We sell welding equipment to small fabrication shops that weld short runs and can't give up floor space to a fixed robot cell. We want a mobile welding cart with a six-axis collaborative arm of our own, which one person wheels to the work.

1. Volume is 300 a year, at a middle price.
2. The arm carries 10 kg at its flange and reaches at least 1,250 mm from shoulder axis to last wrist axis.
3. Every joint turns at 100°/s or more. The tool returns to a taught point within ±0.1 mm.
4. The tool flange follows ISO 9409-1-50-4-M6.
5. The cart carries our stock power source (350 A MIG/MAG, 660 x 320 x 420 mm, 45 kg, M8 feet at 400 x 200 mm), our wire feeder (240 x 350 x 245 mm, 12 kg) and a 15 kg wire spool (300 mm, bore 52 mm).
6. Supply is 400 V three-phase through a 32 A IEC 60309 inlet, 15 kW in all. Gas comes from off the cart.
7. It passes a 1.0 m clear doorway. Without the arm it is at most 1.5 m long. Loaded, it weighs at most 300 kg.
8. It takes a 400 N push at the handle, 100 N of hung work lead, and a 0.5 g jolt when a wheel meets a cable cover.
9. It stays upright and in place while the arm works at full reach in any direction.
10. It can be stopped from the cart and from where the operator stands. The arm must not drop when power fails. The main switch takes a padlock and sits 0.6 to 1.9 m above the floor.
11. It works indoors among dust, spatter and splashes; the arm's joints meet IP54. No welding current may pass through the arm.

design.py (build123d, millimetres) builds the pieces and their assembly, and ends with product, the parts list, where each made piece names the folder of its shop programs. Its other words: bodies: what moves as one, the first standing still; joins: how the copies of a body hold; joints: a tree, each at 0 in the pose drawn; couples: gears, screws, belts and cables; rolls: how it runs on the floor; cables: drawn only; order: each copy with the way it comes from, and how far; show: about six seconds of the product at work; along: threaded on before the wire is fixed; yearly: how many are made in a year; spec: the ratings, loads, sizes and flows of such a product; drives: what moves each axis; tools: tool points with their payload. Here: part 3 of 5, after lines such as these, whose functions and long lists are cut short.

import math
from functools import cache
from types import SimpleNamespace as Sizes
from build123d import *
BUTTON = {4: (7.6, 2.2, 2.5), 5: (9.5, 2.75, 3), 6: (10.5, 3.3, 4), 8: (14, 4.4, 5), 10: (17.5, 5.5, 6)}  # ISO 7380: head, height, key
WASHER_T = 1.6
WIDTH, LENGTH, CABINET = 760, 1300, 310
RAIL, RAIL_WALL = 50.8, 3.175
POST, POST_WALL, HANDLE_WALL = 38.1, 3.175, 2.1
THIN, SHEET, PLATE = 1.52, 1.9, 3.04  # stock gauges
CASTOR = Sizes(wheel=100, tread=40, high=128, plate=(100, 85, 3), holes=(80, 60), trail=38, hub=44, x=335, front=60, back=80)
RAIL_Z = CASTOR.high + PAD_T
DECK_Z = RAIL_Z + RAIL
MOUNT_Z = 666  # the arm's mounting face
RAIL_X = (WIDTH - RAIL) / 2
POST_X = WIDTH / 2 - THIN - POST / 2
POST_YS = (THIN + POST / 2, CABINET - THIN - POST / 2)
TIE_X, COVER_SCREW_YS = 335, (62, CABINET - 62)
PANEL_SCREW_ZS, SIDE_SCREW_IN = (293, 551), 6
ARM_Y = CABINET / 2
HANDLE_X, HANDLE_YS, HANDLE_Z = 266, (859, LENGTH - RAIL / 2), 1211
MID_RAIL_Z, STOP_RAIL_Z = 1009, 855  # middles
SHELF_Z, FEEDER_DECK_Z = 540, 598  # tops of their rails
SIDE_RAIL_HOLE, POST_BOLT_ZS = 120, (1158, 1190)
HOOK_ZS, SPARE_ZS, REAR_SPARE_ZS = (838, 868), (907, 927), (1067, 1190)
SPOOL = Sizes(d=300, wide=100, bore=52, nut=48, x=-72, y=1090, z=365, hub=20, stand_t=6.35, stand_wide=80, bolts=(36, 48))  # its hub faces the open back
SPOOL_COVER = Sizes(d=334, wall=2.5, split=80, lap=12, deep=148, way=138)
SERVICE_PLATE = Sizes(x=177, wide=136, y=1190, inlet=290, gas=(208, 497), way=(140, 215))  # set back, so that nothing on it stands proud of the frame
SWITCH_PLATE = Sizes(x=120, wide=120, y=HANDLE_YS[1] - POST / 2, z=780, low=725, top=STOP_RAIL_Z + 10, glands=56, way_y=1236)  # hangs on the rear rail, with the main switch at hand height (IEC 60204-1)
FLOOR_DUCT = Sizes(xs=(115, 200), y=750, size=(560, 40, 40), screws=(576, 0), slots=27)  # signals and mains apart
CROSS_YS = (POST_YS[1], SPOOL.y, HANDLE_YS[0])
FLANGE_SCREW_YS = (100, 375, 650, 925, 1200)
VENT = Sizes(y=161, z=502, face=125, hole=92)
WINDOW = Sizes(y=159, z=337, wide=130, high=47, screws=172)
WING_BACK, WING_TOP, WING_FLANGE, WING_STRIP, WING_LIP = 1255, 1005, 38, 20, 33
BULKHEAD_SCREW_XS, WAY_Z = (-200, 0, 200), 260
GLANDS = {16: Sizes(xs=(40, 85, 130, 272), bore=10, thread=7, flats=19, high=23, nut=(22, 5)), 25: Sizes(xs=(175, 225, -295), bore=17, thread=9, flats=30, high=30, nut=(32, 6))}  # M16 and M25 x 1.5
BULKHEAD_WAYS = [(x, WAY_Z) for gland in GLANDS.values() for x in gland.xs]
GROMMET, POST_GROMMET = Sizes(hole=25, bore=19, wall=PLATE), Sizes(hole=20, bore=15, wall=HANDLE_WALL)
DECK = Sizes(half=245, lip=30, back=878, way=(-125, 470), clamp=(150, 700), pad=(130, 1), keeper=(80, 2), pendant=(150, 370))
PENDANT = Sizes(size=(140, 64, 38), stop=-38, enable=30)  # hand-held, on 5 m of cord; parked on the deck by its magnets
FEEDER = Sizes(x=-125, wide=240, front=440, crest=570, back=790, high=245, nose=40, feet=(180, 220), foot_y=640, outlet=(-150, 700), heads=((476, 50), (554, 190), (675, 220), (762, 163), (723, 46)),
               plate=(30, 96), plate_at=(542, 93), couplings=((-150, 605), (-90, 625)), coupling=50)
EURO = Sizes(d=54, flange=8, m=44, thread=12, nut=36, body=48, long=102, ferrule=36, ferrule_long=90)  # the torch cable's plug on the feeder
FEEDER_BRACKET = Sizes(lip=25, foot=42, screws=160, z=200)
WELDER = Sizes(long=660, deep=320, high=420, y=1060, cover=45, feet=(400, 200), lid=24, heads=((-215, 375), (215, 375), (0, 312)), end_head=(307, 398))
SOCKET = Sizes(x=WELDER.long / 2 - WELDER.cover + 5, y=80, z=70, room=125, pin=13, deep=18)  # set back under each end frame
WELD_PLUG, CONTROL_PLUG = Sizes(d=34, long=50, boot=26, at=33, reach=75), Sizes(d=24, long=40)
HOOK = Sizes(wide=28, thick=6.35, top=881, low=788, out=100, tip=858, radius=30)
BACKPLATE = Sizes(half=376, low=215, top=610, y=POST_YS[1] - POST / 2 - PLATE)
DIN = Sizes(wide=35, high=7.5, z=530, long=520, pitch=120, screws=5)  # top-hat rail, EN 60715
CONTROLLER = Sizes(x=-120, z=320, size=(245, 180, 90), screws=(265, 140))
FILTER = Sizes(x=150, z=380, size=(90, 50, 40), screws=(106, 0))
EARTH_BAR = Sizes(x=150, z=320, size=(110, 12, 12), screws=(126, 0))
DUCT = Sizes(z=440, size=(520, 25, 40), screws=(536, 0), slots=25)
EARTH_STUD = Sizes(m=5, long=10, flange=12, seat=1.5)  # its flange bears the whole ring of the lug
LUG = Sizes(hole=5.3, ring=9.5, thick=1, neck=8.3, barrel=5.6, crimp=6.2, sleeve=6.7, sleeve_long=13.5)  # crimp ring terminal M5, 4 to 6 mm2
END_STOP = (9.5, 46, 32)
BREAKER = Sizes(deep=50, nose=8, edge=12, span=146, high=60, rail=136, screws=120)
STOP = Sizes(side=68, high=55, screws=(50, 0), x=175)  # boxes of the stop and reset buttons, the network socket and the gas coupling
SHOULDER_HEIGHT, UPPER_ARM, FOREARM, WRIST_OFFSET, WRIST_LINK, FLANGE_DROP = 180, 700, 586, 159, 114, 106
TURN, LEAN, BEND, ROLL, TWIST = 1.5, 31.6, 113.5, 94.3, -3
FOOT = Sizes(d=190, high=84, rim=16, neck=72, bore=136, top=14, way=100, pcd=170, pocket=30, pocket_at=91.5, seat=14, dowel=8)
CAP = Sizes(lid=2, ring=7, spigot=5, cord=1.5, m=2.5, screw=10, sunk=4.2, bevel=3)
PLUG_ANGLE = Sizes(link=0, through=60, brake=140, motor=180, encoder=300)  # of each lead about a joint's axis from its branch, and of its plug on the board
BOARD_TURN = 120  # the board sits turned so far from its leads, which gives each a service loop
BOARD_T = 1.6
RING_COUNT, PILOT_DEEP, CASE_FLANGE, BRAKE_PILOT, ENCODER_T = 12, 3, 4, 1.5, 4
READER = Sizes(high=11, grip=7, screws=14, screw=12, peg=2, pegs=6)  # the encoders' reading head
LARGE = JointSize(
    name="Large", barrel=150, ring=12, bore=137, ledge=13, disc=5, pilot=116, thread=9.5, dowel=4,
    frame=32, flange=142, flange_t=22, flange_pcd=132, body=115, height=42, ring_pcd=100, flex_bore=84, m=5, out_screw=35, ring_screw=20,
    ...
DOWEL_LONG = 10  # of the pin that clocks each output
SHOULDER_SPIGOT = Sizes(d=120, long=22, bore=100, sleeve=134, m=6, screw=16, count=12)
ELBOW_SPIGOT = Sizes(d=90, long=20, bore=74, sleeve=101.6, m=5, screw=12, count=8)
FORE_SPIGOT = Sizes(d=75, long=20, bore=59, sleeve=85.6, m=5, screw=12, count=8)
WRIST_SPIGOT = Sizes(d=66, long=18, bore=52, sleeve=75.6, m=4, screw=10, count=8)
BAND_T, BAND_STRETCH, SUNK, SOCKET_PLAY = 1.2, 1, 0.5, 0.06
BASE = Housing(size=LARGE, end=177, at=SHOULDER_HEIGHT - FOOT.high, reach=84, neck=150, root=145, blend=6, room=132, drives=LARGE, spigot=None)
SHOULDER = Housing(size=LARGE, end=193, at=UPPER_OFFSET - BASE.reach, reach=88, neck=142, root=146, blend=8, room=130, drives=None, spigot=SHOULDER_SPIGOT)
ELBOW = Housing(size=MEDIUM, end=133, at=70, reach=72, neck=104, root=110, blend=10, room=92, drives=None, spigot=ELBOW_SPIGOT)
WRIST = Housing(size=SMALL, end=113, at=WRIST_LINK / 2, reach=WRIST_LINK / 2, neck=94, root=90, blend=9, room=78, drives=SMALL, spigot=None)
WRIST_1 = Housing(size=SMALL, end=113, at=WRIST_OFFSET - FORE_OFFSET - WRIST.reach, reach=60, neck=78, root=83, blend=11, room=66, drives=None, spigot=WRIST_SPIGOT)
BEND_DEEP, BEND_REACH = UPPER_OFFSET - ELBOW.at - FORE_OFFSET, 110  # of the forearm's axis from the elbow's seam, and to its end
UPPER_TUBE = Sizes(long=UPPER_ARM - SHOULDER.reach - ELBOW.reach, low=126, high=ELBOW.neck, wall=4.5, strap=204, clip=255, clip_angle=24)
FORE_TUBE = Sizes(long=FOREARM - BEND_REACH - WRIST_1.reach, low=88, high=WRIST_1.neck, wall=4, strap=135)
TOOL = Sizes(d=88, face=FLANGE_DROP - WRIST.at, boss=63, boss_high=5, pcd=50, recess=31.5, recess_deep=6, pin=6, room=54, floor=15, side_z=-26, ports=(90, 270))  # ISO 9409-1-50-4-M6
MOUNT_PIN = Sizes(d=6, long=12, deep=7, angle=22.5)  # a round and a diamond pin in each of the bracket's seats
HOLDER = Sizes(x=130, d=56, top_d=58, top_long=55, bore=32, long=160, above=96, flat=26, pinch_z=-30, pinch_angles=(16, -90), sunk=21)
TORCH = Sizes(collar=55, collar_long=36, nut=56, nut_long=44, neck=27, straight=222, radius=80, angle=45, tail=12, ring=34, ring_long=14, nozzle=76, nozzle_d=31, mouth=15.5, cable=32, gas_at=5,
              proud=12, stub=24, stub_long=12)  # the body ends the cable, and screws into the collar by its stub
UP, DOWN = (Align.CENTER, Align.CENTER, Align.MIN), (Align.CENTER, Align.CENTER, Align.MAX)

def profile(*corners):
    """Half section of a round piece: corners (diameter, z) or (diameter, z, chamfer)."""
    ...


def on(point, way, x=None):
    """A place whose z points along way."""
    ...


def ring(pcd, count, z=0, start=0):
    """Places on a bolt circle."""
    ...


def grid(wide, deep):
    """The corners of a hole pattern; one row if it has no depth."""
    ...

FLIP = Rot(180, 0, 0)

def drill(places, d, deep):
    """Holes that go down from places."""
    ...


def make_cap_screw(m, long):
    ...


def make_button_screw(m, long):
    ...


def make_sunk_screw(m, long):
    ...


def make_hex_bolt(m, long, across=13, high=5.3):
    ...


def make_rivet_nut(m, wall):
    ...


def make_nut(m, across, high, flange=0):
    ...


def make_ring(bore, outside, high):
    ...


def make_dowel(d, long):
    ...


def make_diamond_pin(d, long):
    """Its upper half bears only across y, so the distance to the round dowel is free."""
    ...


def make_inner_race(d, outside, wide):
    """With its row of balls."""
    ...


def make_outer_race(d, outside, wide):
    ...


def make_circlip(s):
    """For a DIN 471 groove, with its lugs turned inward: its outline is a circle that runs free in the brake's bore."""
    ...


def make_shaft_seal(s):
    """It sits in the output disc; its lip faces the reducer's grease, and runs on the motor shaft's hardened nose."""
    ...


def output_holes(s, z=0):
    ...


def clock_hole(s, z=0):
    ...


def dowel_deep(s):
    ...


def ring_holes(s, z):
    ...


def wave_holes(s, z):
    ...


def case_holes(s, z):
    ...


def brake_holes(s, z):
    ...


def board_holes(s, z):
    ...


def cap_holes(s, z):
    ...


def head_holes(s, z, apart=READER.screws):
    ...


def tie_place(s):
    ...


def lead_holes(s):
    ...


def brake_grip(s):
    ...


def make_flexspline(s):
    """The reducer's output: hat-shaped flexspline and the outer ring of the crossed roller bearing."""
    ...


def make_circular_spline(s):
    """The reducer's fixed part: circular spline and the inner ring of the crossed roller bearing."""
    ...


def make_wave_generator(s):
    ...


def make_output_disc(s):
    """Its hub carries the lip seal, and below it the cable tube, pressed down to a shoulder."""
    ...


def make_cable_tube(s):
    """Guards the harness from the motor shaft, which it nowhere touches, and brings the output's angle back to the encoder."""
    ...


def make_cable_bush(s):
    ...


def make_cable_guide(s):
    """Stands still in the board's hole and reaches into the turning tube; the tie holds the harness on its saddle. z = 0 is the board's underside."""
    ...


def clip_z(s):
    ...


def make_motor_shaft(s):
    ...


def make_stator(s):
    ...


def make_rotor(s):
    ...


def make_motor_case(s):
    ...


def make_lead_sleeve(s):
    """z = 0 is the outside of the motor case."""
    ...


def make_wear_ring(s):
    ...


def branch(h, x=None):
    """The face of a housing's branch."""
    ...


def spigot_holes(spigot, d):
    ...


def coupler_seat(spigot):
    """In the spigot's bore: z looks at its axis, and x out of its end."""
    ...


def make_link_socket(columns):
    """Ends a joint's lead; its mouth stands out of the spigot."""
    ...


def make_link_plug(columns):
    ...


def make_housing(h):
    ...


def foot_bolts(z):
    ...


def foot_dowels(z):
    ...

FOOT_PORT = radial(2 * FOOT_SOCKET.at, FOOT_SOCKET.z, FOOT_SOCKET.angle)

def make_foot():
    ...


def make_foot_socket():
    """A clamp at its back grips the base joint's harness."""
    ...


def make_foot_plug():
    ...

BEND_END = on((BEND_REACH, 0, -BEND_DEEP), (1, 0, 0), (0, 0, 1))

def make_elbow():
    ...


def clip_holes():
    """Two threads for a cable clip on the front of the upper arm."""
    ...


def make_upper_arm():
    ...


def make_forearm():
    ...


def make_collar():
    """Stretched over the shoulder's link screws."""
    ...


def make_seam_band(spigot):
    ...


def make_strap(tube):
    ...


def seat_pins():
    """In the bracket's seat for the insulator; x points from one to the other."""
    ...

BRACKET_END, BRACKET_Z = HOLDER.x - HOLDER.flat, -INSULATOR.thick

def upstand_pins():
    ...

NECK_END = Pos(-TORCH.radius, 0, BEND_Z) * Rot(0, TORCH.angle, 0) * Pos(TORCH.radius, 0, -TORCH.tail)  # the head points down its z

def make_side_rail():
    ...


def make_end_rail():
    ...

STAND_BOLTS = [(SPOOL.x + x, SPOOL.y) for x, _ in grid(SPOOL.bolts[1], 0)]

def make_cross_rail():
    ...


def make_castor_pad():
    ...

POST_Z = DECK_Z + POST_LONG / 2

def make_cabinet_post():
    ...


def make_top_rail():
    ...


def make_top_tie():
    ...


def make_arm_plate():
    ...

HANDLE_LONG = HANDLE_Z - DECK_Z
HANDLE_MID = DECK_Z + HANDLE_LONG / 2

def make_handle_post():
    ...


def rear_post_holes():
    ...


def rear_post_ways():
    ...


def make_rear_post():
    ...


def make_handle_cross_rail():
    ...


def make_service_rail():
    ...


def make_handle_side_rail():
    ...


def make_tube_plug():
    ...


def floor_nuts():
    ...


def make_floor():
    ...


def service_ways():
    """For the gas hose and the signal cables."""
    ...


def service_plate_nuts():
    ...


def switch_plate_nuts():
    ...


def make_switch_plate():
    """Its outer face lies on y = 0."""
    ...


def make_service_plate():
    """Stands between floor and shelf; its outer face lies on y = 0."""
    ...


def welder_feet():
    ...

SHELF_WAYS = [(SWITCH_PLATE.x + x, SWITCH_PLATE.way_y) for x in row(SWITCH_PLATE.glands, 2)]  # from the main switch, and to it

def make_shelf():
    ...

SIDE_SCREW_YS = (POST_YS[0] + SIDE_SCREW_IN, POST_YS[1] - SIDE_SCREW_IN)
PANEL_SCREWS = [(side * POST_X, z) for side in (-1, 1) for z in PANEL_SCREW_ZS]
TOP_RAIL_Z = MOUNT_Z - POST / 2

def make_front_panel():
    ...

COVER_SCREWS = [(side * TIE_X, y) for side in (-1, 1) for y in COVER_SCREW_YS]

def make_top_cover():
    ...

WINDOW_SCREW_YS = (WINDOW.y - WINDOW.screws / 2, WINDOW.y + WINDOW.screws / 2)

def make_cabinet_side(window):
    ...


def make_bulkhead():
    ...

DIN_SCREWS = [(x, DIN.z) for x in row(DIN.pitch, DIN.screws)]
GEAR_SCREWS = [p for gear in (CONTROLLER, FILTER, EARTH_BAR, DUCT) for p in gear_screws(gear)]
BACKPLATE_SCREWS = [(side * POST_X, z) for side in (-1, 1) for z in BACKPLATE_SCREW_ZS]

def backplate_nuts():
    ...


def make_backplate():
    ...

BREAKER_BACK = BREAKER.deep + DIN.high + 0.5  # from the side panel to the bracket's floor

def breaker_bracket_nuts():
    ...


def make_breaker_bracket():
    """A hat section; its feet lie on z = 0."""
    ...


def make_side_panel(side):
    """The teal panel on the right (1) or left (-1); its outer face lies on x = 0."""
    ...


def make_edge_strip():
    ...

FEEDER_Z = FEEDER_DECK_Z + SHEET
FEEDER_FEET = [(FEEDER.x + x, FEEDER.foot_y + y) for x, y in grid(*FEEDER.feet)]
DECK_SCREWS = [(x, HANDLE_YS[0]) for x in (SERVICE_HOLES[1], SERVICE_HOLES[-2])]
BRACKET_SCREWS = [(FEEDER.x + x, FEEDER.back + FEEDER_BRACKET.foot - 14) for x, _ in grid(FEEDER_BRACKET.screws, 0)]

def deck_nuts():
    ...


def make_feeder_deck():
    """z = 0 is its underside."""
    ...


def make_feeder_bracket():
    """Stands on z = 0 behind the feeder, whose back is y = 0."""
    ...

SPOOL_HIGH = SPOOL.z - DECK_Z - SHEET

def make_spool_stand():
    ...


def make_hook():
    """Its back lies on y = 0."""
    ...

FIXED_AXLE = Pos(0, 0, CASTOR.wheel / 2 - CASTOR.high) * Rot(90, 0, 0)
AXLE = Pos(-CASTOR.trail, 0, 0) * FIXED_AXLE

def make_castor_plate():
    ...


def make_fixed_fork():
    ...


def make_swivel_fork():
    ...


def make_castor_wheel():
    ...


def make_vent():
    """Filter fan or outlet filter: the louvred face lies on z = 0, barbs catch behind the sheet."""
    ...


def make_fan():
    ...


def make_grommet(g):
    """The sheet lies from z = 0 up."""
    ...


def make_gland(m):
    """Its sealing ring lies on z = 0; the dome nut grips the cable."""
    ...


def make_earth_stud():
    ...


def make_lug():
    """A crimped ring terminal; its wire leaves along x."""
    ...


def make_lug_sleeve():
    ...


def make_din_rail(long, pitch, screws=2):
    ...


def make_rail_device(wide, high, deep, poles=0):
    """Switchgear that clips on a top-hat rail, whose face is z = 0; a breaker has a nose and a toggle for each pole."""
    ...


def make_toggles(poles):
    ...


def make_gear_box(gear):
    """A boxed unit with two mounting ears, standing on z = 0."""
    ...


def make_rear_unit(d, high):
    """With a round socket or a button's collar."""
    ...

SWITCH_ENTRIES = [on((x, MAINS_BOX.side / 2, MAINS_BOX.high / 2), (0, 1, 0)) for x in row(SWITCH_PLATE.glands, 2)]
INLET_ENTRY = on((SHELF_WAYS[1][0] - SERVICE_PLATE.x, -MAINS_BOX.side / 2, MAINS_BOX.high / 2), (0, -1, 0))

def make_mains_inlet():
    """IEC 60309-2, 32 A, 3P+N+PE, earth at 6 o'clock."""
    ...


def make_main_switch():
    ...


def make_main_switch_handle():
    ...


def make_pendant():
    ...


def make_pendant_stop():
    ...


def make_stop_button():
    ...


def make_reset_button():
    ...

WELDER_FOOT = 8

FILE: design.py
def sockets():
    """The two for weld current, then those for the feeder and the robot."""
    return [on((side * SOCKET.x, y, SOCKET.z), (side, 0, 0), (0, -1, 0)) for y in (-SOCKET.y, SOCKET.y) for side in (1, -1)]


def make_weld_plug():
    """Elbow plug, EN 60974-12; its cable leaves along x."""
    p = WELD_PLUG
    with BuildPart() as plug:
        revolve(profile((0, -SOCKET.deep), (SOCKET.pin, -SOCKET.deep, 1), (SOCKET.pin, 0), (p.d, 0), (p.d, p.long, 4), (0, p.long)), Axis.Z)
        with Locations(on((0, 0, p.at), (1, 0, 0))):
            Cone(p.boot / 2, 10, p.reach, align=UP)
    return plug.part


def make_control_plug():
    p = CONTROL_PLUG
    with BuildPart() as plug:
        revolve(profile((0, -SOCKET.deep), (SOCKET.pin, -SOCKET.deep, 1), (SOCKET.pin, 0), (p.d, 0), (p.d, p.long / 2), (14, p.long), (0, p.long)), Axis.Z)
    return plug.part


def screw_heads(places):
    """Of the M5 screws that hold a bought unit's casing."""
    head, high, key = BUTTON[5]
    with Locations(*places):
        Cone(head / 2, 0.3 * head, high, align=UP)
    drill([p * Pos(0, 0, high) for p in places], key, 0.6 * high)


def make_welder_case():
    side = WELDER.deep / 2 - 4
    with BuildPart() as case:
        with BuildSketch(Plane.YZ):
            with Locations((0, WELDER_FOOT)):
                RectangleRounded(2 * side, WELDER.high - WELDER_FOOT - 4, 10, align=(Align.CENTER, Align.MIN))
        extrude(amount=WELDER.long / 2 - WELDER.cover, both=True)
        with Locations(*grid(*WELDER.feet)):
            Cylinder(20, WELDER_FOOT, align=UP)
        drill([Pos(x, y, 0) * FLIP for x, y in grid(*WELDER.feet)], 8, 15)
        drill(sockets(), SOCKET.pin, SOCKET.deep + 1)
        with Locations(*[(0, y, WELDER.high - WELDER.lid) for y in (-side, side)]):  # seam of the lid
            Box(WELDER.long, 2, 1.5, mode=Mode.SUBTRACT)
        screw_heads([on((x, k * side, z), (0, k, 0)) for k in (-1, 1) for x, z in WELDER.heads])
    return case.part


def make_welder_cover():
    """End frame with a carrying handle, louvres and two cable sockets."""
    x = WELDER.long / 2
    with BuildPart() as cover:
        with BuildSketch(Plane.YZ.offset(x)):
            with Locations((0, WELDER_FOOT / 2)):
                RectangleRounded(WELDER.deep, WELDER.high - WELDER_FOOT / 2, 14, align=(Align.CENTER, Align.MIN))
        extrude(amount=-WELDER.cover)
        with BuildSketch(Plane.YZ.offset(x - 8)):
            with Locations((0, WELDER.high - 5)):
                Ellipse(WELDER.deep / 2 - 12, 62)
                Ellipse(WELDER.deep / 2 - 42, 38, mode=Mode.SUBTRACT)
                Rectangle(WELDER.deep, 70, align=(Align.CENTER, Align.MAX), mode=Mode.SUBTRACT)
        extrude(amount=-30)
        with Locations(*[(x, 0, SOCKET.room + 25 + 16 * k) for k in range(10)]):
            Box(10, WELDER.deep - 80, 7, mode=Mode.SUBTRACT)
        with Locations((SOCKET.x, 0, 0)):
            Box(WELDER.cover, WELDER.deep, SOCKET.room, align=(Align.MIN, Align.CENTER, Align.MIN), mode=Mode.SUBTRACT)
        drill(sockets()[::2], SOCKET.pin, SOCKET.deep)
        screw_heads([on((WELDER.end_head[0], k * WELDER.deep / 2, WELDER.end_head[1]), (0, k, 0)) for k in (-1, 1)])
    return cover.part


def feeder_back_holes():
    return [on((FEEDER.x + x, FEEDER.back, FEEDER_BRACKET.z), (0, 1, 0)) for x, _ in grid(FEEDER_BRACKET.screws, 0)]


EURO_AT = Pos(*FEEDER.outlet, FEEDER.high + EURO.flange)


def make_feeder():
    f = FEEDER
    with BuildPart() as feeder:
        with BuildSketch(Plane.YZ.offset(f.x)):
            Polygon((f.front, 0), (f.back, 0), (f.back, f.high), (f.crest, f.high), (f.front, f.nose), align=None)
        extrude(amount=f.wide / 2, both=True)
        fillet(feeder.edges().filter_by(lambda e: e.center().Z > f.nose + 1 and e.center().Y < f.back - 1), 10)
        slope = Vector(0, f.nose - f.high, f.crest - f.front)
        with BuildSketch(Plane((f.x, (f.front + f.crest) / 2, (f.nose + f.high) / 2), x_dir=(1, 0, 0), z_dir=slope)):  # door of the drive rolls
            RectangleRounded(f.wide - 44, 190, 8)
        extrude(amount=3)
        with Locations(EURO_AT):  # Euro socket of the torch cable
            Cylinder(EURO.d / 2, EURO.flange, align=DOWN)
            Cylinder(EURO.m / 2, EURO.thread, align=UP)
        drill([Pos(x, y, 0) * FLIP for x, y in FEEDER_FEET] + feeder_back_holes(), 6, 12)
        screw_heads([on((f.x + k * f.wide / 2, y, z), (k, 0, 0)) for k in (-1, 1) for y, z in f.heads])
    return feeder.part


def make_feeder_name_plate():
    with BuildPart() as plate:
        with BuildSketch(Plane.YZ):
            RectangleRounded(*FEEDER.plate, 2)
        extrude(amount=1)
    return plate.part


def make_feeder_coupling():
    with BuildPart() as coupling:
        revolve(profile((0, 0), (20, 0), (20, 12, 1), (14, 12), (14, 22), (18, 22, 1), (18, FEEDER.coupling, 2), (0, FEEDER.coupling)), Axis.Z)
    return coupling.part


def make_torch_plug():
    with BuildPart() as plug:
        revolve(profile((0, EURO.thread), (EURO.m, EURO.thread), (EURO.m, 0), (EURO.d, 0, 1), (EURO.d, EURO.nut, 2), (EURO.body, EURO.nut), (EURO.body, EURO.long, 3), (0, EURO.long)), Axis.Z)
        drill(ring(EURO.d + 6, 10, EURO.nut), 9, EURO.nut)  # finger flutes
    return plug.part


HUB_Z = SPOOL.hub  # from the stand to the spool


def make_spindle():
    end = HUB_Z + SPOOL.wide + 12
    with BuildPart() as spindle:
        revolve(profile((0, 0), (50, 0), (50, HUB_Z - 6.2), (25, HUB_Z - 6.2), (25, end + 0.2), (36, end + 0.2), (36, end + 8), (0, end + 8)), Axis.Z)
        drill([FLIP], 10, 22)
    return spindle.part


def make_spool_hub():
    end = HUB_Z + SPOOL.wide
    with BuildPart() as hub:
        revolve(profile((25.2, HUB_Z - 6), (110, HUB_Z - 6), (110, HUB_Z), (SPOOL.bore - 1, HUB_Z), (SPOOL.bore - 1, end - 2), (SPOOL.nut, end - 2), (SPOOL.nut, end + 12), (25.2, end + 12)), Axis.Z)
    return hub.part


def make_spool_cover():
    """The wire is at welding voltage: this keeps it off the frame, and dust off it."""
    c = SPOOL_COVER
    bore = c.d - 2 * c.wall
    with BuildPart() as cover:
        revolve(profile((50, 0), (c.d, 0, 3), (c.d, c.split - 5), (c.d + 1.2, c.split - 5), (c.d, c.split), (bore, c.split), (bore, c.wall + 2), (50, c.wall + 2)), Axis.Z)
        drill([on((-c.d / 2, c.way, HUB_Z + 30), (-1, 0, 0))], 12, c.d / 2)  # for the wire's conduit
    return cover.part


def make_spool_lid():
    c = SPOOL_COVER
    bore, outside = c.d + 1.4, c.d + 1.4 + 2 * c.wall
    with BuildPart() as lid:
        revolve(profile((bore, c.split - c.lap), (outside, c.split - c.lap), (outside, c.split + 3), (c.d, c.split + 6), (c.d, c.deep, 3), (0, c.deep), (0, c.deep - c.wall), (c.d - 2 * c.wall, c.deep - c.wall, 2),
                        (c.d - 2 * c.wall, c.split), (bore, c.split), (bore, c.split - 5.1), (c.d + 0.2, c.split - 5.1)), Axis.Z)
        with Locations((0, 0, c.deep)):  # grip
            Box(100, 12, 18, align=UP)
    return lid.part


def make_disc(d, thick):
    with BuildPart() as disc:
        Cylinder(d / 2, thick, align=UP)
    return disc.part


def make_work_clamp():
    """A switchable magnet with a brass contact stud."""
    with BuildPart() as clamp:
        revolve(profile((0, 0), (56, 0), (56, 30, 3), (16, 30), (16, 55, 1), (0, 55)), Axis.Z)
    return clamp.part


def make_spool():
    end = HUB_Z + SPOOL.wide
    with BuildPart() as spool:
        revolve(profile((SPOOL.bore, HUB_Z), (SPOOL.d, HUB_Z), (SPOOL.d, HUB_Z + 5), (SPOOL.d - 24, HUB_Z + 5), (SPOOL.d - 24, end - 5), (SPOOL.d, end - 5), (SPOOL.d, end), (SPOOL.bore, end)), Axis.Z)
    return spool.part


# ================================================================ where everything stands
ARM = Pos(0, ARM_Y, MOUNT_Z) * Rot(0, 0, TURN)
FOOT_AT = Pos(0, ARM_Y, MOUNT_Z)
BASE_AT = ARM * Pos(0, 0, FOOT.high) * Rot(0, 0, 180)
SHOULDER_AT = BASE_AT * branch(BASE) * Rot(0, 0, LEAN)
UPPER_AT = SHOULDER_AT * branch(SHOULDER)
ELBOW_AXIS = SHOULDER_AT * Pos(UPPER_ARM, 0, SHOULDER.at - ELBOW.at)
ELBOW_AT, BEND_AT = ELBOW_AXIS * Rot(0, 0, 180), ELBOW_AXIS * Rot(0, 0, -BEND)
FORE_AT = BEND_AT * BEND_END
WRIST_1_AT = BEND_AT * Pos(FOREARM, 0, WRIST_1.at - BEND_DEEP) * Rot(0, 180, 0)
PITCH_UP = 90 + LEAN - BEND  # keeps the second wrist axis level
WRIST_2_AT = WRIST_1_AT * Rot(0, 0, PITCH_UP) * branch(WRIST).inverse()
WRIST_3_AT = WRIST_2_AT * Rot(0, 0, -ROLL) * branch(WRIST).inverse()
HUB_AT = WRIST_3_AT * Rot(0, 0, 180 + TWIST)
TOOL_AT = HUB_AT * Pos(0, 0, -TOOL.face)
BRACKET_AT, TORCH_AT = TOOL_AT * Pos(0, 0, BRACKET_Z), TOOL_AT * Pos(HOLDER.x, 0, 0)
HEAD_AT = TORCH_AT * NECK_END
MOUNT_PINS = [BRACKET_AT * p * Pos(0, 0, -MOUNT_PIN.long / 2) for p in seat_pins() + upstand_pins()]
UPPER_STRAP_AT = UPPER_AT * Pos(0, 0, UPPER_TUBE.strap) * Rot(0, 0, 200)
FORE_STRAP_AT = FORE_AT * Pos(0, 0, FORE_TUBE.strap) * Rot(0, 0, -90)

AXES = [
    Sizes(name="base", housing=BASE, copy="Base housing-1", barrel=BASE_AT, output=FOOT_AT * Pos(0, 0, FOOT.high), links=("shoulder link", "cart"), angle=TURN, travel=175),
    Sizes(name="shoulder", housing=SHOULDER, copy="Shoulder housing-1", barrel=SHOULDER_AT, output=BASE_AT * branch(BASE), links=("upper arm", "shoulder link"), angle=LEAN, travel=175),
    Sizes(name="elbow", housing=ELBOW, copy="Elbow housing-1", barrel=ELBOW_AT, output=BEND_AT, links=("upper arm", "forearm"), angle=-BEND, travel=160),
    Sizes(name="wrist 1", housing=WRIST_1, copy="First wrist housing-1", barrel=WRIST_1_AT, output=WRIST_2_AT * branch(WRIST), links=("forearm", "wrist link 1"), angle=PITCH_UP, travel=175),
    Sizes(name="wrist 2", housing=WRIST, copy="Wrist housing-1", barrel=WRIST_2_AT, output=WRIST_3_AT * branch(WRIST), links=("wrist link 1", "wrist link 2"), angle=-ROLL, travel=175),
    Sizes(name="wrist 3", housing=WRIST, copy="Wrist housing-2", barrel=WRIST_3_AT, output=HUB_AT, links=("wrist link 2", "tool"), angle=TWIST, travel=175),
]
J1, J2, J3, J4, J5, J6 = AXES


def module(h):
    """The pieces of a joint in that housing: what carries each, and the places of its copies."""
    s = h.size
    at, board = lambda z: [Pos(0, 0, z)], Pos(0, 0, s.z_board) * Rot(0, 0, BOARD_TURN)
    return {
        "output disc": ("output", at(0)), "cable tube": ("output", at(0)), "cable bush": ("output", at(0)), "flexspline": ("output", at(0)), "wear ring": ("output", at(0.1)),
        "output dowel": ("output", [clock_hole(s, -dowel_deep(s))]), "output screw": ("output", output_holes(s, s.disc + s.flange_t)), "output encoder ring": ("output", at(0)),
        "encoder nut": ("output", at(s.z_nut)), "shaft seal": ("output", at(s.z_seal)), "cable guide": ("barrel", [board * Rot(0, 0, PLUG_ANGLE.through)]),
        "wave generator": ("rotor", at(0)), "motor shaft": ("rotor", at(0)), "wave screw": ("rotor", [p * FLIP for p in wave_holes(s, s.z_ring - s.web)]), "rotor": ("rotor", at(0)),
        "front bearing inner ring": ("rotor", at(s.z_ring + 0.1)), "rear bearing inner ring": ("rotor", at(s.z_rear)), "circlip": ("rotor", at(clip_z(s))),
        "brake disc": ("rotor", at(0)), "motor encoder ring": ("rotor", at(s.z_head + 1)),
        "circular spline": ("barrel", at(0)), "ring screw": ("barrel", ring_holes(s, s.z_case)), "front bearing outer ring": ("barrel", at(s.z_ring + 0.1)),
        "rear bearing outer ring": ("barrel", at(s.z_rear)), "stator": ("barrel", at(0)), "lead sleeve": ("barrel", lead_holes(s)), "motor case": ("barrel", at(0)), "case screw": ("barrel", case_holes(s, s.z_case + CASE_FLANGE)),
        "brake": ("barrel", at(0)), "brake screw": ("barrel", brake_holes(s, s.z_brake + brake_grip(s))), "encoder head": ("barrel", at(0)),
        "encoder screw": ("barrel", head_holes(s, s.z_head + READER.grip)), "standoff": ("barrel", board_holes(s, s.z_head)), "driver board": ("barrel", [board]), "harness tie": ("barrel", [board * tie_place(s)]),
        "board screw": ("barrel", board_holes(s, s.z_board + BOARD_T)), "cap seal": ("barrel", at(h.end - 2.5)), "cap": ("barrel", at(h.end)),
        "cap ring": ("barrel", at(h.end + CAP.lid)), "cap screw": ("barrel", cap_holes(s, h.end + CAP.lid + CAP.ring - CAP.sunk)),
    }


for axis in AXES:
    axis.size, axis.module = axis.housing.size, module(axis.housing)


def fitted(s, role, piece):
    """The copies of a piece in all joints of one size."""
    return [(j.output if j.module[role][0] == "output" else j.barrel) * place * piece for j in AXES if j.size is s for place in j.module[role][1]]


def numbered(name, count, first=1):
    return [f"{name}-{k}" for k in range(first, first + count)]


def named(j, *roles):
    """The names of those copies in one joint."""
    before = [k for k in AXES if k.size is j.size].index(j)
    return [name for role in roles for name in numbered(f"{j.size.name} {role}", len(j.module[role][1]), before * len(j.module[role][1]) + 1)]


def spigot_screws(at, end, spigot):
    return [at * end * p for p in spigot_holes(spigot, spigot.sleeve - 2 * SUNK)]


UPPER_TOP, FORE_TOP = Pos(0, 0, UPPER_TUBE.long) * FLIP, Pos(0, 0, FORE_TUBE.long) * FLIP
LINK_SCREWS = {"Shoulder link screw": spigot_screws(UPPER_AT, Pos(), SHOULDER_SPIGOT), "Elbow link screw": spigot_screws(UPPER_AT, UPPER_TOP, ELBOW_SPIGOT),
               "Forearm link screw": spigot_screws(FORE_AT, Pos(), FORE_SPIGOT), "Wrist link screw": spigot_screws(FORE_AT, FORE_TOP, WRIST_SPIGOT)}
COUPLERS = [face * coupler_seat(spigot) for face, spigot in ((UPPER_AT, SHOULDER_SPIGOT), (ELBOW_AT * branch(ELBOW), ELBOW_SPIGOT), (FORE_AT, FORE_SPIGOT), (WRIST_1_AT * branch(WRIST_1), WRIST_SPIGOT))]
X, Y, Z = Vector(1, 0, 0), Vector(0, 1, 0), Vector(0, 0, 1)
RAIL_MID = RAIL_Z + RAIL / 2
CASTORS = [Pos(side * CASTOR.x, y, CASTOR.high) * Rot(0, 0, turn) for y, turn in ((CASTOR.front, 90), (LENGTH - CASTOR.back, -90)) for side in (-1, 1)]
CASTOR_BOLTS = [p * Pos(x, y, -CASTOR.plate[2]) * FLIP for p in CASTORS for x, y in grid(*CASTOR.holes)]
HANDLE_POSTS = [Pos(side * HANDLE_X, HANDLE_YS[0], HANDLE_MID) for side in (-1, 1)]
REAR_POSTS = [Pos(side * HANDLE_X, HANDLE_YS[1], HANDLE_MID) * Rot(0, 0, 90 - 90 * side) for side in (-1, 1)]
WING_SEATS = [post * p for post in REAR_POSTS[::-1] for p in rear_post_holes()]
RESET_AT, STOP_AT, NETWORK_AT = (Pos(side * STOP.x, HANDLE_YS[1], STOP_RAIL_Z + POST / 2) for side in (-1, 0, 1))
BUTTON_SEATS = [p * Pos(x, 0, 0) for p in (RESET_AT, STOP_AT, NETWORK_AT) for x, _ in grid(*STOP.screws)]
INLET_AT, GAS_AT = (on((x, SERVICE_PLATE.y, z), Y, X) for x, z in ((SERVICE_PLATE.x, SERVICE_PLATE.inlet), SERVICE_PLATE.gas))
ISOLATOR_AT = on((SWITCH_PLATE.x, SWITCH_PLATE.y, SWITCH_PLATE.z), Y, X)
BOX_GLANDS = [ISOLATOR_AT * p for p in SWITCH_ENTRIES] + [INLET_AT * INLET_ENTRY]
SWITCH_SEATS = [Pos(0, SWITCH_PLATE.y, 0) * p for p in switch_plate_nuts()]
SERVICE_SEATS = [Pos(0, SERVICE_PLATE.y, 0) * p for p in service_plate_nuts()]
PENDANT_AT = Pos(*DECK.pendant, FEEDER_Z)
POST_SEATS = [on((side * (HANDLE_X + POST / 2), HANDLE_YS[0], z), X * side) for side in (-1, 1) for z in POST_BOLT_ZS]
HOOK_SEATS = [on((HANDLE_X, HANDLE_YS[0] - POST / 2, z), -Y) for z in HOOK_ZS]
FLANGE_SEATS = [Pos(side * RAIL_X, y, DECK_Z) for side in (1, -1) for y in FLANGE_SCREW_YS[1:]]
WELDER_AT = Pos(0, WELDER.y, SHELF_Z + PLATE)
STAND_AT = Pos(SPOOL.x, SPOOL.y + SPOOL.bolts[0], DECK_Z + SHEET) * Rot(0, 0, -90)
SPINDLE_AT = STAND_AT * on((0, 0, SPOOL_HIGH), -X, Y)
BREAKER_AT = on((WIDTH / 2 - THIN, WINDOW.y, WINDOW.z), X, Y)
BREAKER_RAIL_AT = BREAKER_AT * Pos(0, 0, -BREAKER_BACK)
VENTS = [on((side * WIDTH / 2, VENT.y, VENT.z), X * side, Y * side) for side in (1, -1)]
PANEL_SEATS = [on((x, 0, z), -Y) for x, z in PANEL_SCREWS] + [on((side * WIDTH / 2, y, z), X * side) for side in (1, -1) for y in SIDE_SCREW_YS for z in PANEL_SCREW_ZS]
# Rail-mounted switchgear: place along its rail, then width, height and depth
RAIL_GEAR = {"Drive supply-1": (-170, 110, 125, 150), "Control supply-1": (-80, 40, 125, 113), "Safety relay-1": (-42, 23, 99, 114), "Bus breaker-1": (-15, 27, 82, 70), "Hold fuse-1": (6, 12, 70, 55),
             "Contactor-1": (40, 45, 78, 90), "Contactor-2": (88, 45, 78, 90), "Terminal block-1": (157, 84, 50, 46), "Welder contactor-1": (228, 45, 78, 90)}
BREAKERS = {"Main breaker": (-36, 3), "Control breaker": (9, 2), "Drive breaker": (45, 2)}


def on_plate(x, z, out=0):
    return on((x, BACKPLATE.y - out, z), -Y, X)


# Rivet nuts of each kind: thread, wall, and each nut's place with the piece that it is set in
post_at = lambda p: f"Cabinet post-{1 + (p.position.X > 0) + 2 * (p.position.Y > ARM_Y)}"
RIVET_NUTS = {
    "Rivet nut": (8, POST_WALL, [(p * Pos(0, 0, -THIN), post_at(p)) for p in PANEL_SEATS + [on((x, CABINET, z), Y) for x, z in PANEL_SCREWS]]
                  + [(Pos(x, y, MOUNT_Z), f"Top tie-{1 + (x > 0)}") for x, y in COVER_SCREWS] + [(Pos(x, y, DECK_Z), "Cross rail-2") for x, y in STAND_BOLTS]),
    "Frame rivet nut": (6, POST_WALL, [(p, f"Side rail-{1 + (p.position.X < 0)}") for p in FLANGE_SEATS] + [(on((x, CABINET - THIN, TOP_RAIL_Z), Y), "Top rail-2") for x in BULKHEAD_SCREW_XS]
                        + [(p, post_at(p)) for p in (on_plate(x, z, -PLATE) for x, z in BACKPLATE_SCREWS)]),
    "Handle rivet nut": (5, HANDLE_WALL, [(p, f"Handle post-{1 + (p.position.X > 0)}") for p in POST_SEATS + HOOK_SEATS] + [(Pos(x, y, FEEDER_DECK_Z), "Service rail-1") for x, y in DECK_SCREWS]
                         + [(p, "Service rail-2") for p in BUTTON_SEATS] + [(p, f"Rear handle post-{1 + (p.position.X > 0)}") for p in WING_SEATS]),
    "Service rivet nut": (5, PLATE, [(p, "Service plate-1") for p in SERVICE_SEATS] + [(p, "Switch plate-1") for p in SWITCH_SEATS]),
    "Plate rivet nut": (4, PLATE, [(Pos(0, BACKPLATE.y, 0) * p, "Electrical plate-1") for p in backplate_nuts()]),
    "Sheet rivet nut": (4, SHEET, [(BREAKER_AT * p, "Breaker bracket-1") for p in breaker_bracket_nuts()] + [(Pos(0, 0, FEEDER_DECK_Z) * p, "Feeder deck-1") for p in deck_nuts()]
                        + [(Pos(0, 0, DECK_Z) * p, "Floor-1") for p in floor_nuts()]),
}


def rivet_nuts(name):
    m, wall, seats = RIVET_NUTS[name]
    return [place for place, _ in seats], make_rivet_nut(m, wall)


# An earth stud on the frame, on each wall of the cabinet and on the breakers' bracket, welded to bare steel and masked for coating; x is the way of its lead
EARTH_STUDS = {
    "Cabinet post-2": on((POST_X, POST_YS[0] + POST / 2, 215), Y, -X), "Bulkhead-1": on((310, CABINET - THIN, 203), -Y, -X),
    "Top cover-1": on((250, 70, MOUNT_Z), -Z, -X), "Right cabinet side-1": on((WIDTH / 2 - THIN, 90, 215), -X, Y), "Left cabinet side-1": on((THIN - WIDTH / 2, 90, 300), X, -Z),
    "Front panel-1": on((40, THIN, 330), Y, X), "Breaker bracket-1": on((WIDTH / 2 - THIN - BREAKER_BACK - SHEET, WINDOW.y - 25, EARTH_BAR.z), -X, Y),
}
LUG_SEATS = [p * Pos(0, 0, EARTH_STUD.seat) for p in EARTH_STUDS.values()]
GLAND_SEATS = {m: [on((x, CABINET, WAY_Z), Y) for x in gland.xs] for m, gland in GLANDS.items()}


def on_rail(name):
    return on_plate(RAIL_GEAR[name][0], DIN.z, DIN.high)


END_STOPS = [on_rail("Drive supply-1") * Pos(side * (RAIL_GEAR["Drive supply-1"][1] + END_STOP[0]) / 2, 0, 0) for side in (-1, 1)]


def on_breaker_rail(name):
    return BREAKER_RAIL_AT * Pos(BREAKERS[name][0], 0, DIN.high)


def spread(places, piece):
    return [place * piece for place in places]


if __name__ == "__main__":
    assembly = Compound(children=[
        *spread([on((side * RAIL_X, LENGTH / 2, RAIL_MID), Y * -side, X * side) for side in (1, -1)], make_side_rail()),  # Side rail
        *spread([on((0, RAIL / 2, RAIL_MID), X, -Y), on((0, LENGTH - RAIL / 2, RAIL_MID), X, Y)], make_end_rail()),  # End rail
        *spread([on((0, y, RAIL_MID), X, Y) for y in CROSS_YS], make_cross_rail()),  # Cross rail
        *spread(CASTORS, make_castor_pad()),  # Castor pad
        Pos(0, 0, DECK_Z) * make_floor(),  # Floor-1
        *spread([Pos(side * POST_X, y, POST_Z) * Rot(0, 0, turn) for y, turn in zip(POST_YS, (0, 180)) for side in (-1, 1)], make_cabinet_post()),  # Cabinet post
        *spread([on((0, y, TOP_RAIL_Z), X, Y) for y in POST_YS], make_top_rail()),  # Top rail
        *spread([on((side * TIE_X, ARM_Y, TOP_RAIL_Z), -Y, X) for side in (-1, 1)], make_top_tie()),  # Top tie
        *spread(*rivet_nuts("Rivet nut")),  # Rivet nut
        *spread(*rivet_nuts("Frame rivet nut")),  # Frame rivet nut
        *spread(*rivet_nuts("Handle rivet nut")),  # Handle rivet nut
        *spread(*rivet_nuts("Plate rivet nut")),  # Plate rivet nut
        *spread(*rivet_nuts("Service rivet nut")),  # Service rivet nut
        *spread(*rivet_nuts("Sheet rivet nut")),  # Sheet rivet nut
        FOOT_AT * make_arm_plate(),  # Arm plate-1
        *spread(HANDLE_POSTS, make_handle_post()),  # Handle post
        *spread(REAR_POSTS, make_rear_post()),  # Rear handle post
        *spread([on((0, y, z), X, -Z if z == MID_RAIL_Z else Y) for y, z in ((HANDLE_YS[0], SHELF_Z - POST / 2), (HANDLE_YS[0], MID_RAIL_Z), (HANDLE_YS[1], HANDLE_Z - POST / 2), (HANDLE_YS[1], SHELF_Z + PLATE + POST / 2))], make_handle_cross_rail()),  # Handle cross rail
        *spread([on((0, HANDLE_YS[0], FEEDER_DECK_Z - POST / 2), X, Y), on((0, HANDLE_YS[1], STOP_RAIL_Z), X, Y)], make_service_rail()),  # Service rail
        Pos(0, SERVICE_PLATE.y, 0) * make_service_plate(),  # Service plate-1
        Pos(0, SWITCH_PLATE.y, 0) * make_switch_plate(),  # Switch plate-1
        *spread([on((side * HANDLE_X, sum(HANDLE_YS) / 2, z - POST / 2), Y, X * side) for z in (SHELF_Z, HANDLE_Z) for side in (-1, 1)], make_handle_side_rail()),  # Handle side rail
        Pos(0, 0, SHELF_Z) * make_shelf(),  # Shelf-1
        *spread([p * Pos(0, 0, HANDLE_LONG / 2) for p in HANDLE_POSTS + REAR_POSTS], make_tube_plug()),  # Tube plug
        *spread(POST_SEATS, make_cap_screw(5, 10)),  # Post screw
        *spread(CASTORS[:2], make_fixed_fork()),  # Front castor fork
        *spread([p * FIXED_AXLE for p in CASTORS[:2]], make_castor_wheel()),  # Front castor wheel
        *spread(CASTORS[2:], make_castor_plate()),  # Rear castor plate
        *spread(CASTORS[2:], make_swivel_fork()),  # Rear castor fork
        *spread([p * AXLE for p in CASTORS[2:]], make_castor_wheel()),  # Rear castor wheel
        *spread(CASTOR_BOLTS, make_hex_bolt(8, 12)),  # Castor bolt
        make_front_panel(),  # Front panel-1
        Pos(0, 0, MOUNT_Z) * make_top_cover(),  # Top cover-1
        Pos(WIDTH / 2 - THIN, 0, 0) * make_cabinet_side(window=True),  # Right cabinet side-1
        Pos(-WIDTH / 2, 0, 0) * make_cabinet_side(window=False),  # Left cabinet side-1
        *spread(PANEL_SEATS, make_ring(8.4, 16, WASHER_T)),  # Panel washer
        *spread([p * Pos(0, 0, WASHER_T) for p in PANEL_SEATS], make_button_screw(8, 16)),  # Panel screw
        *spread([Pos(x, y, MOUNT_Z + THIN) for x, y in COVER_SCREWS], make_button_screw(8, 16)),  # Cover screw
        Pos(0, CABINET, 0) * make_bulkhead(),  # Bulkhead-1
        on((0, CABINET, TOP_RAIL_Z), Y) * make_button_screw(6, 16),  # Bulkhead screw-1
        *spread(GLAND_SEATS[16], make_gland(16)),  # Signal gland
        *spread([p * Pos(0, 0, -THIN) * FLIP for p in GLAND_SEATS[16]], make_nut(16, *GLANDS[16].nut)),  # Signal gland nut
        *spread(GLAND_SEATS[25], make_gland(25)),  # Mains gland
        *spread([p * Pos(0, 0, -THIN) * FLIP for p in GLAND_SEATS[25]], make_nut(25, *GLANDS[25].nut)),  # Mains gland nut
        VENTS[1] * make_vent(),  # Vent filter-1
        VENTS[0] * make_vent(),  # Fan filter-1
        VENTS[0] * make_fan(),  # Fan-1
        Pos(WIDTH / 2, 0, 0) * make_side_panel(1),  # Right side panel-1
        Pos(-WIDTH / 2, 0, 0) * make_side_panel(-1),  # Left side panel-1
        *spread([Pos(side * (WIDTH - WING_STRIP) / 2, 0, 0) for side in (1, -1)], make_edge_strip()),  # Edge strip
        *spread([p * Pos(0, 0, SHEET) for p in FLANGE_SEATS], make_button_screw(6, 16)),  # Flange screw
        *spread([p * Pos(0, 0, SHEET) for p in WING_SEATS], make_button_screw(5, 16)),  # Panel lip screw
        *spread([on((x, CABINET + SHEET, z), Y) for x, z in PANEL_SCREWS[::-1]], make_button_screw(8, 16)),  # Side panel screw
        Pos(HANDLE_X, HANDLE_YS[0] - POST / 2, 0) * make_hook(),  # Hook-1
        *spread([p * Pos(0, 0, HOOK.thick) for p in HOOK_SEATS], make_button_screw(5, 16)),  # Hook screw
        Pos(0, BACKPLATE.y, 0) * make_backplate(),  # Electrical plate-1
        *spread([on((x, BACKPLATE.y + PLATE, z), -Y) for x, z in BULKHEAD_WAYS] + [on((x, SERVICE_PLATE.y, z), -Y) for x, z in service_ways()] + [Pos(x, y, SHELF_Z) for x, y in SHELF_WAYS], make_grommet(GROMMET)),  # Plate grommet
        *spread([REAR_POSTS[1] * p * Pos(0, 0, -HANDLE_WALL) for p in rear_post_ways()], make_grommet(POST_GROMMET)),  # Post grommet
        *spread([on_plate(x, z) for x, z in BACKPLATE_SCREWS], make_button_screw(6, 16)),  # Plate screw
        on_plate(0, DIN.z) * make_din_rail(DIN.long, DIN.pitch, DIN.screws),  # Gear rail-1
        *spread([on_plate(x, z, 1) for x, z in DIN_SCREWS] + [BREAKER_RAIL_AT * Pos(x, 0, 1) for x, _ in grid(BREAKER.screws, 0)], make_button_screw(4, 10)),  # Rail screw
        on_rail("Drive supply-1") * make_rail_device(*RAIL_GEAR["Drive supply-1"][1:]),  # Drive supply-1
        on_rail("Control supply-1") * make_rail_device(*RAIL_GEAR["Control supply-1"][1:]),  # Control supply-1
        on_rail("Safety relay-1") * make_rail_device(*RAIL_GEAR["Safety relay-1"][1:]),  # Safety relay-1
        on_rail("Bus breaker-1") * make_rail_device(*RAIL_GEAR["Bus breaker-1"][1:]),  # Bus breaker-1
        on_rail("Hold fuse-1") * make_rail_device(*RAIL_GEAR["Hold fuse-1"][1:]),  # Hold fuse-1
        *spread([on_rail("Contactor-1"), on_rail("Contactor-2")], make_rail_device(*RAIL_GEAR["Contactor-1"][1:])),  # Contactor
        on_rail("Welder contactor-1") * make_rail_device(*RAIL_GEAR["Welder contactor-1"][1:]),  # Welder contactor-1
        on_rail("Terminal block-1") * make_rail_device(*RAIL_GEAR["Terminal block-1"][1:]),  # Terminal block-1
        *spread(END_STOPS, make_rail_device(*END_STOP)),  # End stop
        on_plate(CONTROLLER.x, CONTROLLER.z) * make_gear_box(CONTROLLER),  # Controller-1
        on_plate(FILTER.x, FILTER.z) * make_gear_box(FILTER),  # Mains filter-1
        on_plate(EARTH_BAR.x, EARTH_BAR.z) * make_gear_box(EARTH_BAR),  # Earth bar-1
        on_plate(0, DUCT.z) * make_gear_box(DUCT),  # Wire duct-1
        *spread([Pos(x, FLOOR_DUCT.y, DECK_Z + SHEET) * Rot(0, 0, 90) for x in FLOOR_DUCT.xs], make_gear_box(FLOOR_DUCT)),  # Floor duct
        *spread([Pos(0, 0, DECK_Z + 2) * p for p in floor_nuts()], make_button_screw(4, 10)),  # Duct screw
        *spread([on_plate(x, z, 2) for x, z in GEAR_SCREWS], make_button_screw(4, 10)),  # Gear screw
        *spread(EARTH_STUDS.values(), make_earth_stud()),  # Earth stud
        *spread(LUG_SEATS, make_lug()),  # Earth lug
        *spread(LUG_SEATS, make_lug_sleeve()),  # Earth lug sleeve
        *spread([p * Pos(0, 0, LUG.thick) for p in LUG_SEATS], make_nut(EARTH_STUD.m, 8, 5, flange=11.8)),  # Earth nut
        BREAKER_AT * make_breaker_bracket(),  # Breaker bracket-1
        *spread([on((WIDTH / 2, y, WINDOW.z), X) for y in WINDOW_SCREW_YS], make_button_screw(4, 10)),  # Window screw
        BREAKER_RAIL_AT * make_din_rail(BREAKER.rail, BREAKER.screws),  # Breaker rail-1
        on_breaker_rail("Main breaker") * make_rail_device(53.5, 82, BREAKER.deep, 3),  # Main breaker-1
        on_breaker_rail("Main breaker") * make_toggles(3),  # Main breaker toggle-1
        *spread([on_breaker_rail(n) for n in ("Control breaker", "Drive breaker")], make_rail_device(35.5, 82, BREAKER.deep, 2)),  # Control breaker
        *spread([on_breaker_rail(n) for n in ("Control breaker", "Drive breaker")], make_toggles(2)),  # Control breaker toggle
        STOP_AT * make_rear_unit(28, 10),  # Emergency stop box-1
        STOP_AT * make_stop_button(),  # Emergency stop button-1
        RESET_AT * make_rear_unit(28, 10),  # Reset box-1
        RESET_AT * make_reset_button(),  # Reset button-1
        NETWORK_AT * make_rear_unit(26, 14),  # Network socket-1
        PENDANT_AT * make_pendant(),  # Pendant-1
        PENDANT_AT * Pos(PENDANT.stop, 0, 0) * make_pendant_stop(),  # Pendant stop button-1
        INLET_AT * make_mains_inlet(),  # Mains inlet-1
        ISOLATOR_AT * make_main_switch(),  # Main switch-1
        ISOLATOR_AT * make_main_switch_handle(),  # Main switch handle-1
        *spread(BOX_GLANDS, make_gland(25)),  # Box gland
        GAS_AT * make_rear_unit(20, 20),  # Gas inlet-1
        *spread([p * Pos(0, 0, 4) for p in BUTTON_SEATS + SERVICE_SEATS + SWITCH_SEATS], make_button_screw(5, 16)),  # Service screw
        WELDER_AT * make_welder_case(),  # Power source case-1
        *spread([WELDER_AT, WELDER_AT * Rot(0, 0, 180)], make_welder_cover()),  # Power source end
        *spread([WELDER_AT * p for p in sockets()[:2]], make_weld_plug()),  # Weld plug
        *spread([WELDER_AT * p for p in sockets()[2:]], make_control_plug()),  # Control plug
        *spread([Pos(x, y, SHELF_Z) * FLIP for x, y in welder_feet()], make_hex_bolt(8, 12)),  # Power source bolt
        STAND_AT * make_spool_stand(),  # Spool stand-1
        *spread([Pos(x, y, DECK_Z + SHEET + SPOOL.stand_t) for x, y in STAND_BOLTS], make_hex_bolt(8, 25)),  # Stand bolt
        SPINDLE_AT * make_spindle(),  # Spool spindle-1
        SPINDLE_AT * make_spool_hub(),  # Spool hub-1
        SPINDLE_AT * Pos(0, 0, HUB_Z + SPOOL.wide) * make_ring(SPOOL.nut, 72, 12),  # Spool nut-1
        SPINDLE_AT * make_spool(),  # Wire spool-1
        SPINDLE_AT * make_spool_cover(),  # Spool cover-1
        SPINDLE_AT * make_spool_lid(),  # Spool lid-1
        SPINDLE_AT * Pos(0, 0, -SPOOL.stand_t) * FLIP * make_cap_screw(10, 25),  # Spindle screw-1
        Pos(0, 0, FEEDER_DECK_Z) * make_feeder_deck(),  # Feeder deck-1
        *spread([on((x, CABINET + SHEET, TOP_RAIL_Z), Y) for x in BULKHEAD_SCREW_XS[::2]], make_button_screw(6, 16)),  # Front deck screw
        *spread([Pos(x, y, FEEDER_Z) for x, y in DECK_SCREWS], make_button_screw(5, 16)),  # Rear deck screw
        Pos(0, 0, FEEDER_Z) * make_feeder(),  # Wire feeder-1
        Pos(FEEDER.x + FEEDER.wide / 2, FEEDER.plate_at[0], FEEDER_Z + FEEDER.plate_at[1]) * make_feeder_name_plate(),  # Feeder name plate-1
        *spread([Pos(x, y, FEEDER_Z + FEEDER.high) for x, y in FEEDER.couplings], make_feeder_coupling()),  # Feeder coupling
        Pos(0, 0, FEEDER_Z) * EURO_AT * make_torch_plug(),  # Torch plug-1
        Pos(0, 0, FEEDER_Z + EURO.long) * EURO_AT * make_ring(TORCH.cable + 0.6, EURO.ferrule, EURO.ferrule_long),  # Torch plug ferrule-1
        Pos(FEEDER.x, FEEDER.back, FEEDER_Z) * make_feeder_bracket(),  # Feeder bracket-1
        *spread([Pos(x, y, FEEDER_DECK_Z) * FLIP for x, y in FEEDER_FEET] + [Pos(0, SHEET, FEEDER_Z) * p for p in feeder_back_holes()], make_button_screw(6, 10)),  # Feeder screw
        *spread([Pos(x, y, FEEDER_Z + SHEET) for x, y in BRACKET_SCREWS], make_button_screw(4, 10)),  # Feeder bracket screw
        Pos(*DECK.clamp, FEEDER_Z) * make_disc(*DECK.pad),  # Clamp pad-1
        Pos(*DECK.clamp, FEEDER_Z + DECK.pad[1]) * make_disc(*DECK.keeper),  # Clamp keeper-1
        Pos(*DECK.clamp, FEEDER_Z + DECK.pad[1] + DECK.keeper[1]) * make_work_clamp(),  # Work clamp-1
        FOOT_AT * make_foot(),  # Foot-1
        FOOT_AT * foot_dowels(-10)[0] * make_dowel(FOOT.dowel, 20),  # Foot dowel-1
        FOOT_AT * foot_dowels(-10)[1] * make_diamond_pin(FOOT.dowel, 20),  # Foot diamond pin-1
        *spread([FOOT_AT * p for p in foot_bolts(FOOT.seat)], make_cap_screw(8, 30)),  # Foot bolt
        FOOT_AT * FOOT_PORT * make_foot_socket(),  # Foot socket-1
        FOOT_AT * FOOT_PORT * make_foot_plug(),  # Foot plug-1
        BASE_AT * make_housing(BASE),  # Base housing-1
        SHOULDER_AT * make_housing(SHOULDER),  # Shoulder housing-1
        UPPER_AT * make_upper_arm(),  # Upper arm-1
        UPPER_AT * make_collar(),  # Shoulder collar-1
        *spread([UPPER_AT * p for p in clip_holes()], make_button_screw(4, 6)),  # Clip screw
        ELBOW_AT * make_housing(ELBOW),  # Elbow housing-1
        BEND_AT * make_elbow(),  # Elbow-1
        FORE_AT * make_forearm(),  # Forearm-1

        WRIST_1_AT * make_housing(WRIST_1),  # First wrist housing-1
        *spread([WRIST_2_AT, WRIST_3_AT], make_housing(WRIST)),  # Wrist housing
        *spread(LINK_SCREWS["Shoulder link screw"], make_sunk_screw(SHOULDER_SPIGOT.m, SHOULDER_SPIGOT.screw)),  # Shoulder link screw
        *spread(LINK_SCREWS["Elbow link screw"], make_sunk_screw(ELBOW_SPIGOT.m, ELBOW_SPIGOT.screw)),  # Elbow link screw
        *spread(LINK_SCREWS["Forearm link screw"], make_sunk_screw(FORE_SPIGOT.m, FORE_SPIGOT.screw)),  # Forearm link screw
        *spread(LINK_SCREWS["Wrist link screw"], make_sunk_screw(WRIST_SPIGOT.m, WRIST_SPIGOT.screw)),  # Wrist link screw
        *spread(COUPLERS[:2], make_link_socket(6)),  # Upper arm socket
        *spread(COUPLERS[:2], make_link_plug(6)),  # Upper arm plug
        *spread(COUPLERS[2:], make_link_socket(4)),  # Forearm socket
        *spread(COUPLERS[2:], make_link_plug(4)),  # Forearm plug
        UPPER_AT * UPPER_TOP * make_seam_band(ELBOW_SPIGOT),  # Elbow seam band-1
        FORE_AT * make_seam_band(FORE_SPIGOT),  # Forearm seam band-1
        FORE_AT * FORE_TOP * make_seam_band(WRIST_SPIGOT),  # Wrist seam band-1
        UPPER_STRAP_AT * make_strap(UPPER_TUBE),  # Upper arm strap-1
        FORE_STRAP_AT * make_strap(FORE_TUBE),  # Forearm strap-1
        *fitted(LARGE, "output dowel", make_dowel(LARGE.dowel, DOWEL_LONG)),  # Large output dowel
        *fitted(LARGE, "output disc", make_output_disc(LARGE)),  # Large output disc
        *fitted(LARGE, "cable tube", make_cable_tube(LARGE)),  # Large cable tube
        *fitted(LARGE, "cable bush", make_cable_bush(LARGE)),  # Large cable bush
        *fitted(LARGE, "flexspline", make_flexspline(LARGE)),  # Large flexspline
        *fitted(LARGE, "circular spline", make_circular_spline(LARGE)),  # Large circular spline
        *fitted(LARGE, "wave generator", make_wave_generator(LARGE)),  # Large wave generator
        *fitted(LARGE, "output screw", make_cap_screw(LARGE.m, LARGE.out_screw)),  # Large output screw
        *fitted(LARGE, "ring screw", make_cap_screw(LARGE.m, LARGE.ring_screw)),  # Large ring screw
        *fitted(LARGE, "wave screw", make_cap_screw(LARGE.wave_m, LARGE.wave_screw)),  # Large wave screw
        *fitted(LARGE, "wear ring", make_wear_ring(LARGE)),  # Large wear ring
        *fitted(LARGE, "motor shaft", make_motor_shaft(LARGE)),  # Large motor shaft
        *fitted(LARGE, "front bearing inner ring", make_inner_race(*LARGE.front)),  # Large front bearing inner ring
        *fitted(LARGE, "front bearing outer ring", make_outer_race(*LARGE.front)),  # Large front bearing outer ring
        *fitted(LARGE, "rear bearing inner ring", make_inner_race(*LARGE.rear)),  # Large rear bearing inner ring
        *fitted(LARGE, "rear bearing outer ring", make_outer_race(*LARGE.rear)),  # Large rear bearing outer ring
        *fitted(LARGE, "circlip", make_circlip(LARGE)),  # Large circlip
        *fitted(LARGE, "shaft seal", make_shaft_seal(LARGE)),  # Large shaft seal
        *fitted(LARGE, "encoder nut", make_nut(LARGE.nut.m, LARGE.nut.flats, LARGE.nut.high)),  # Large encoder nut
        *fitted(LARGE, "cable guide", make_cable_guide(LARGE)),  # Large cable guide
        *fitted(LARGE, "rotor", make_rotor(LARGE)),  # Large rotor
        *fitted(LARGE, "stator", make_stator(LARGE)),  # Large stator
        *fitted(LARGE, "motor case", make_motor_case(LARGE)),  # Large motor case
        *fitted(LARGE, "lead sleeve", make_lead_sleeve(LARGE)),  # Large lead sleeve
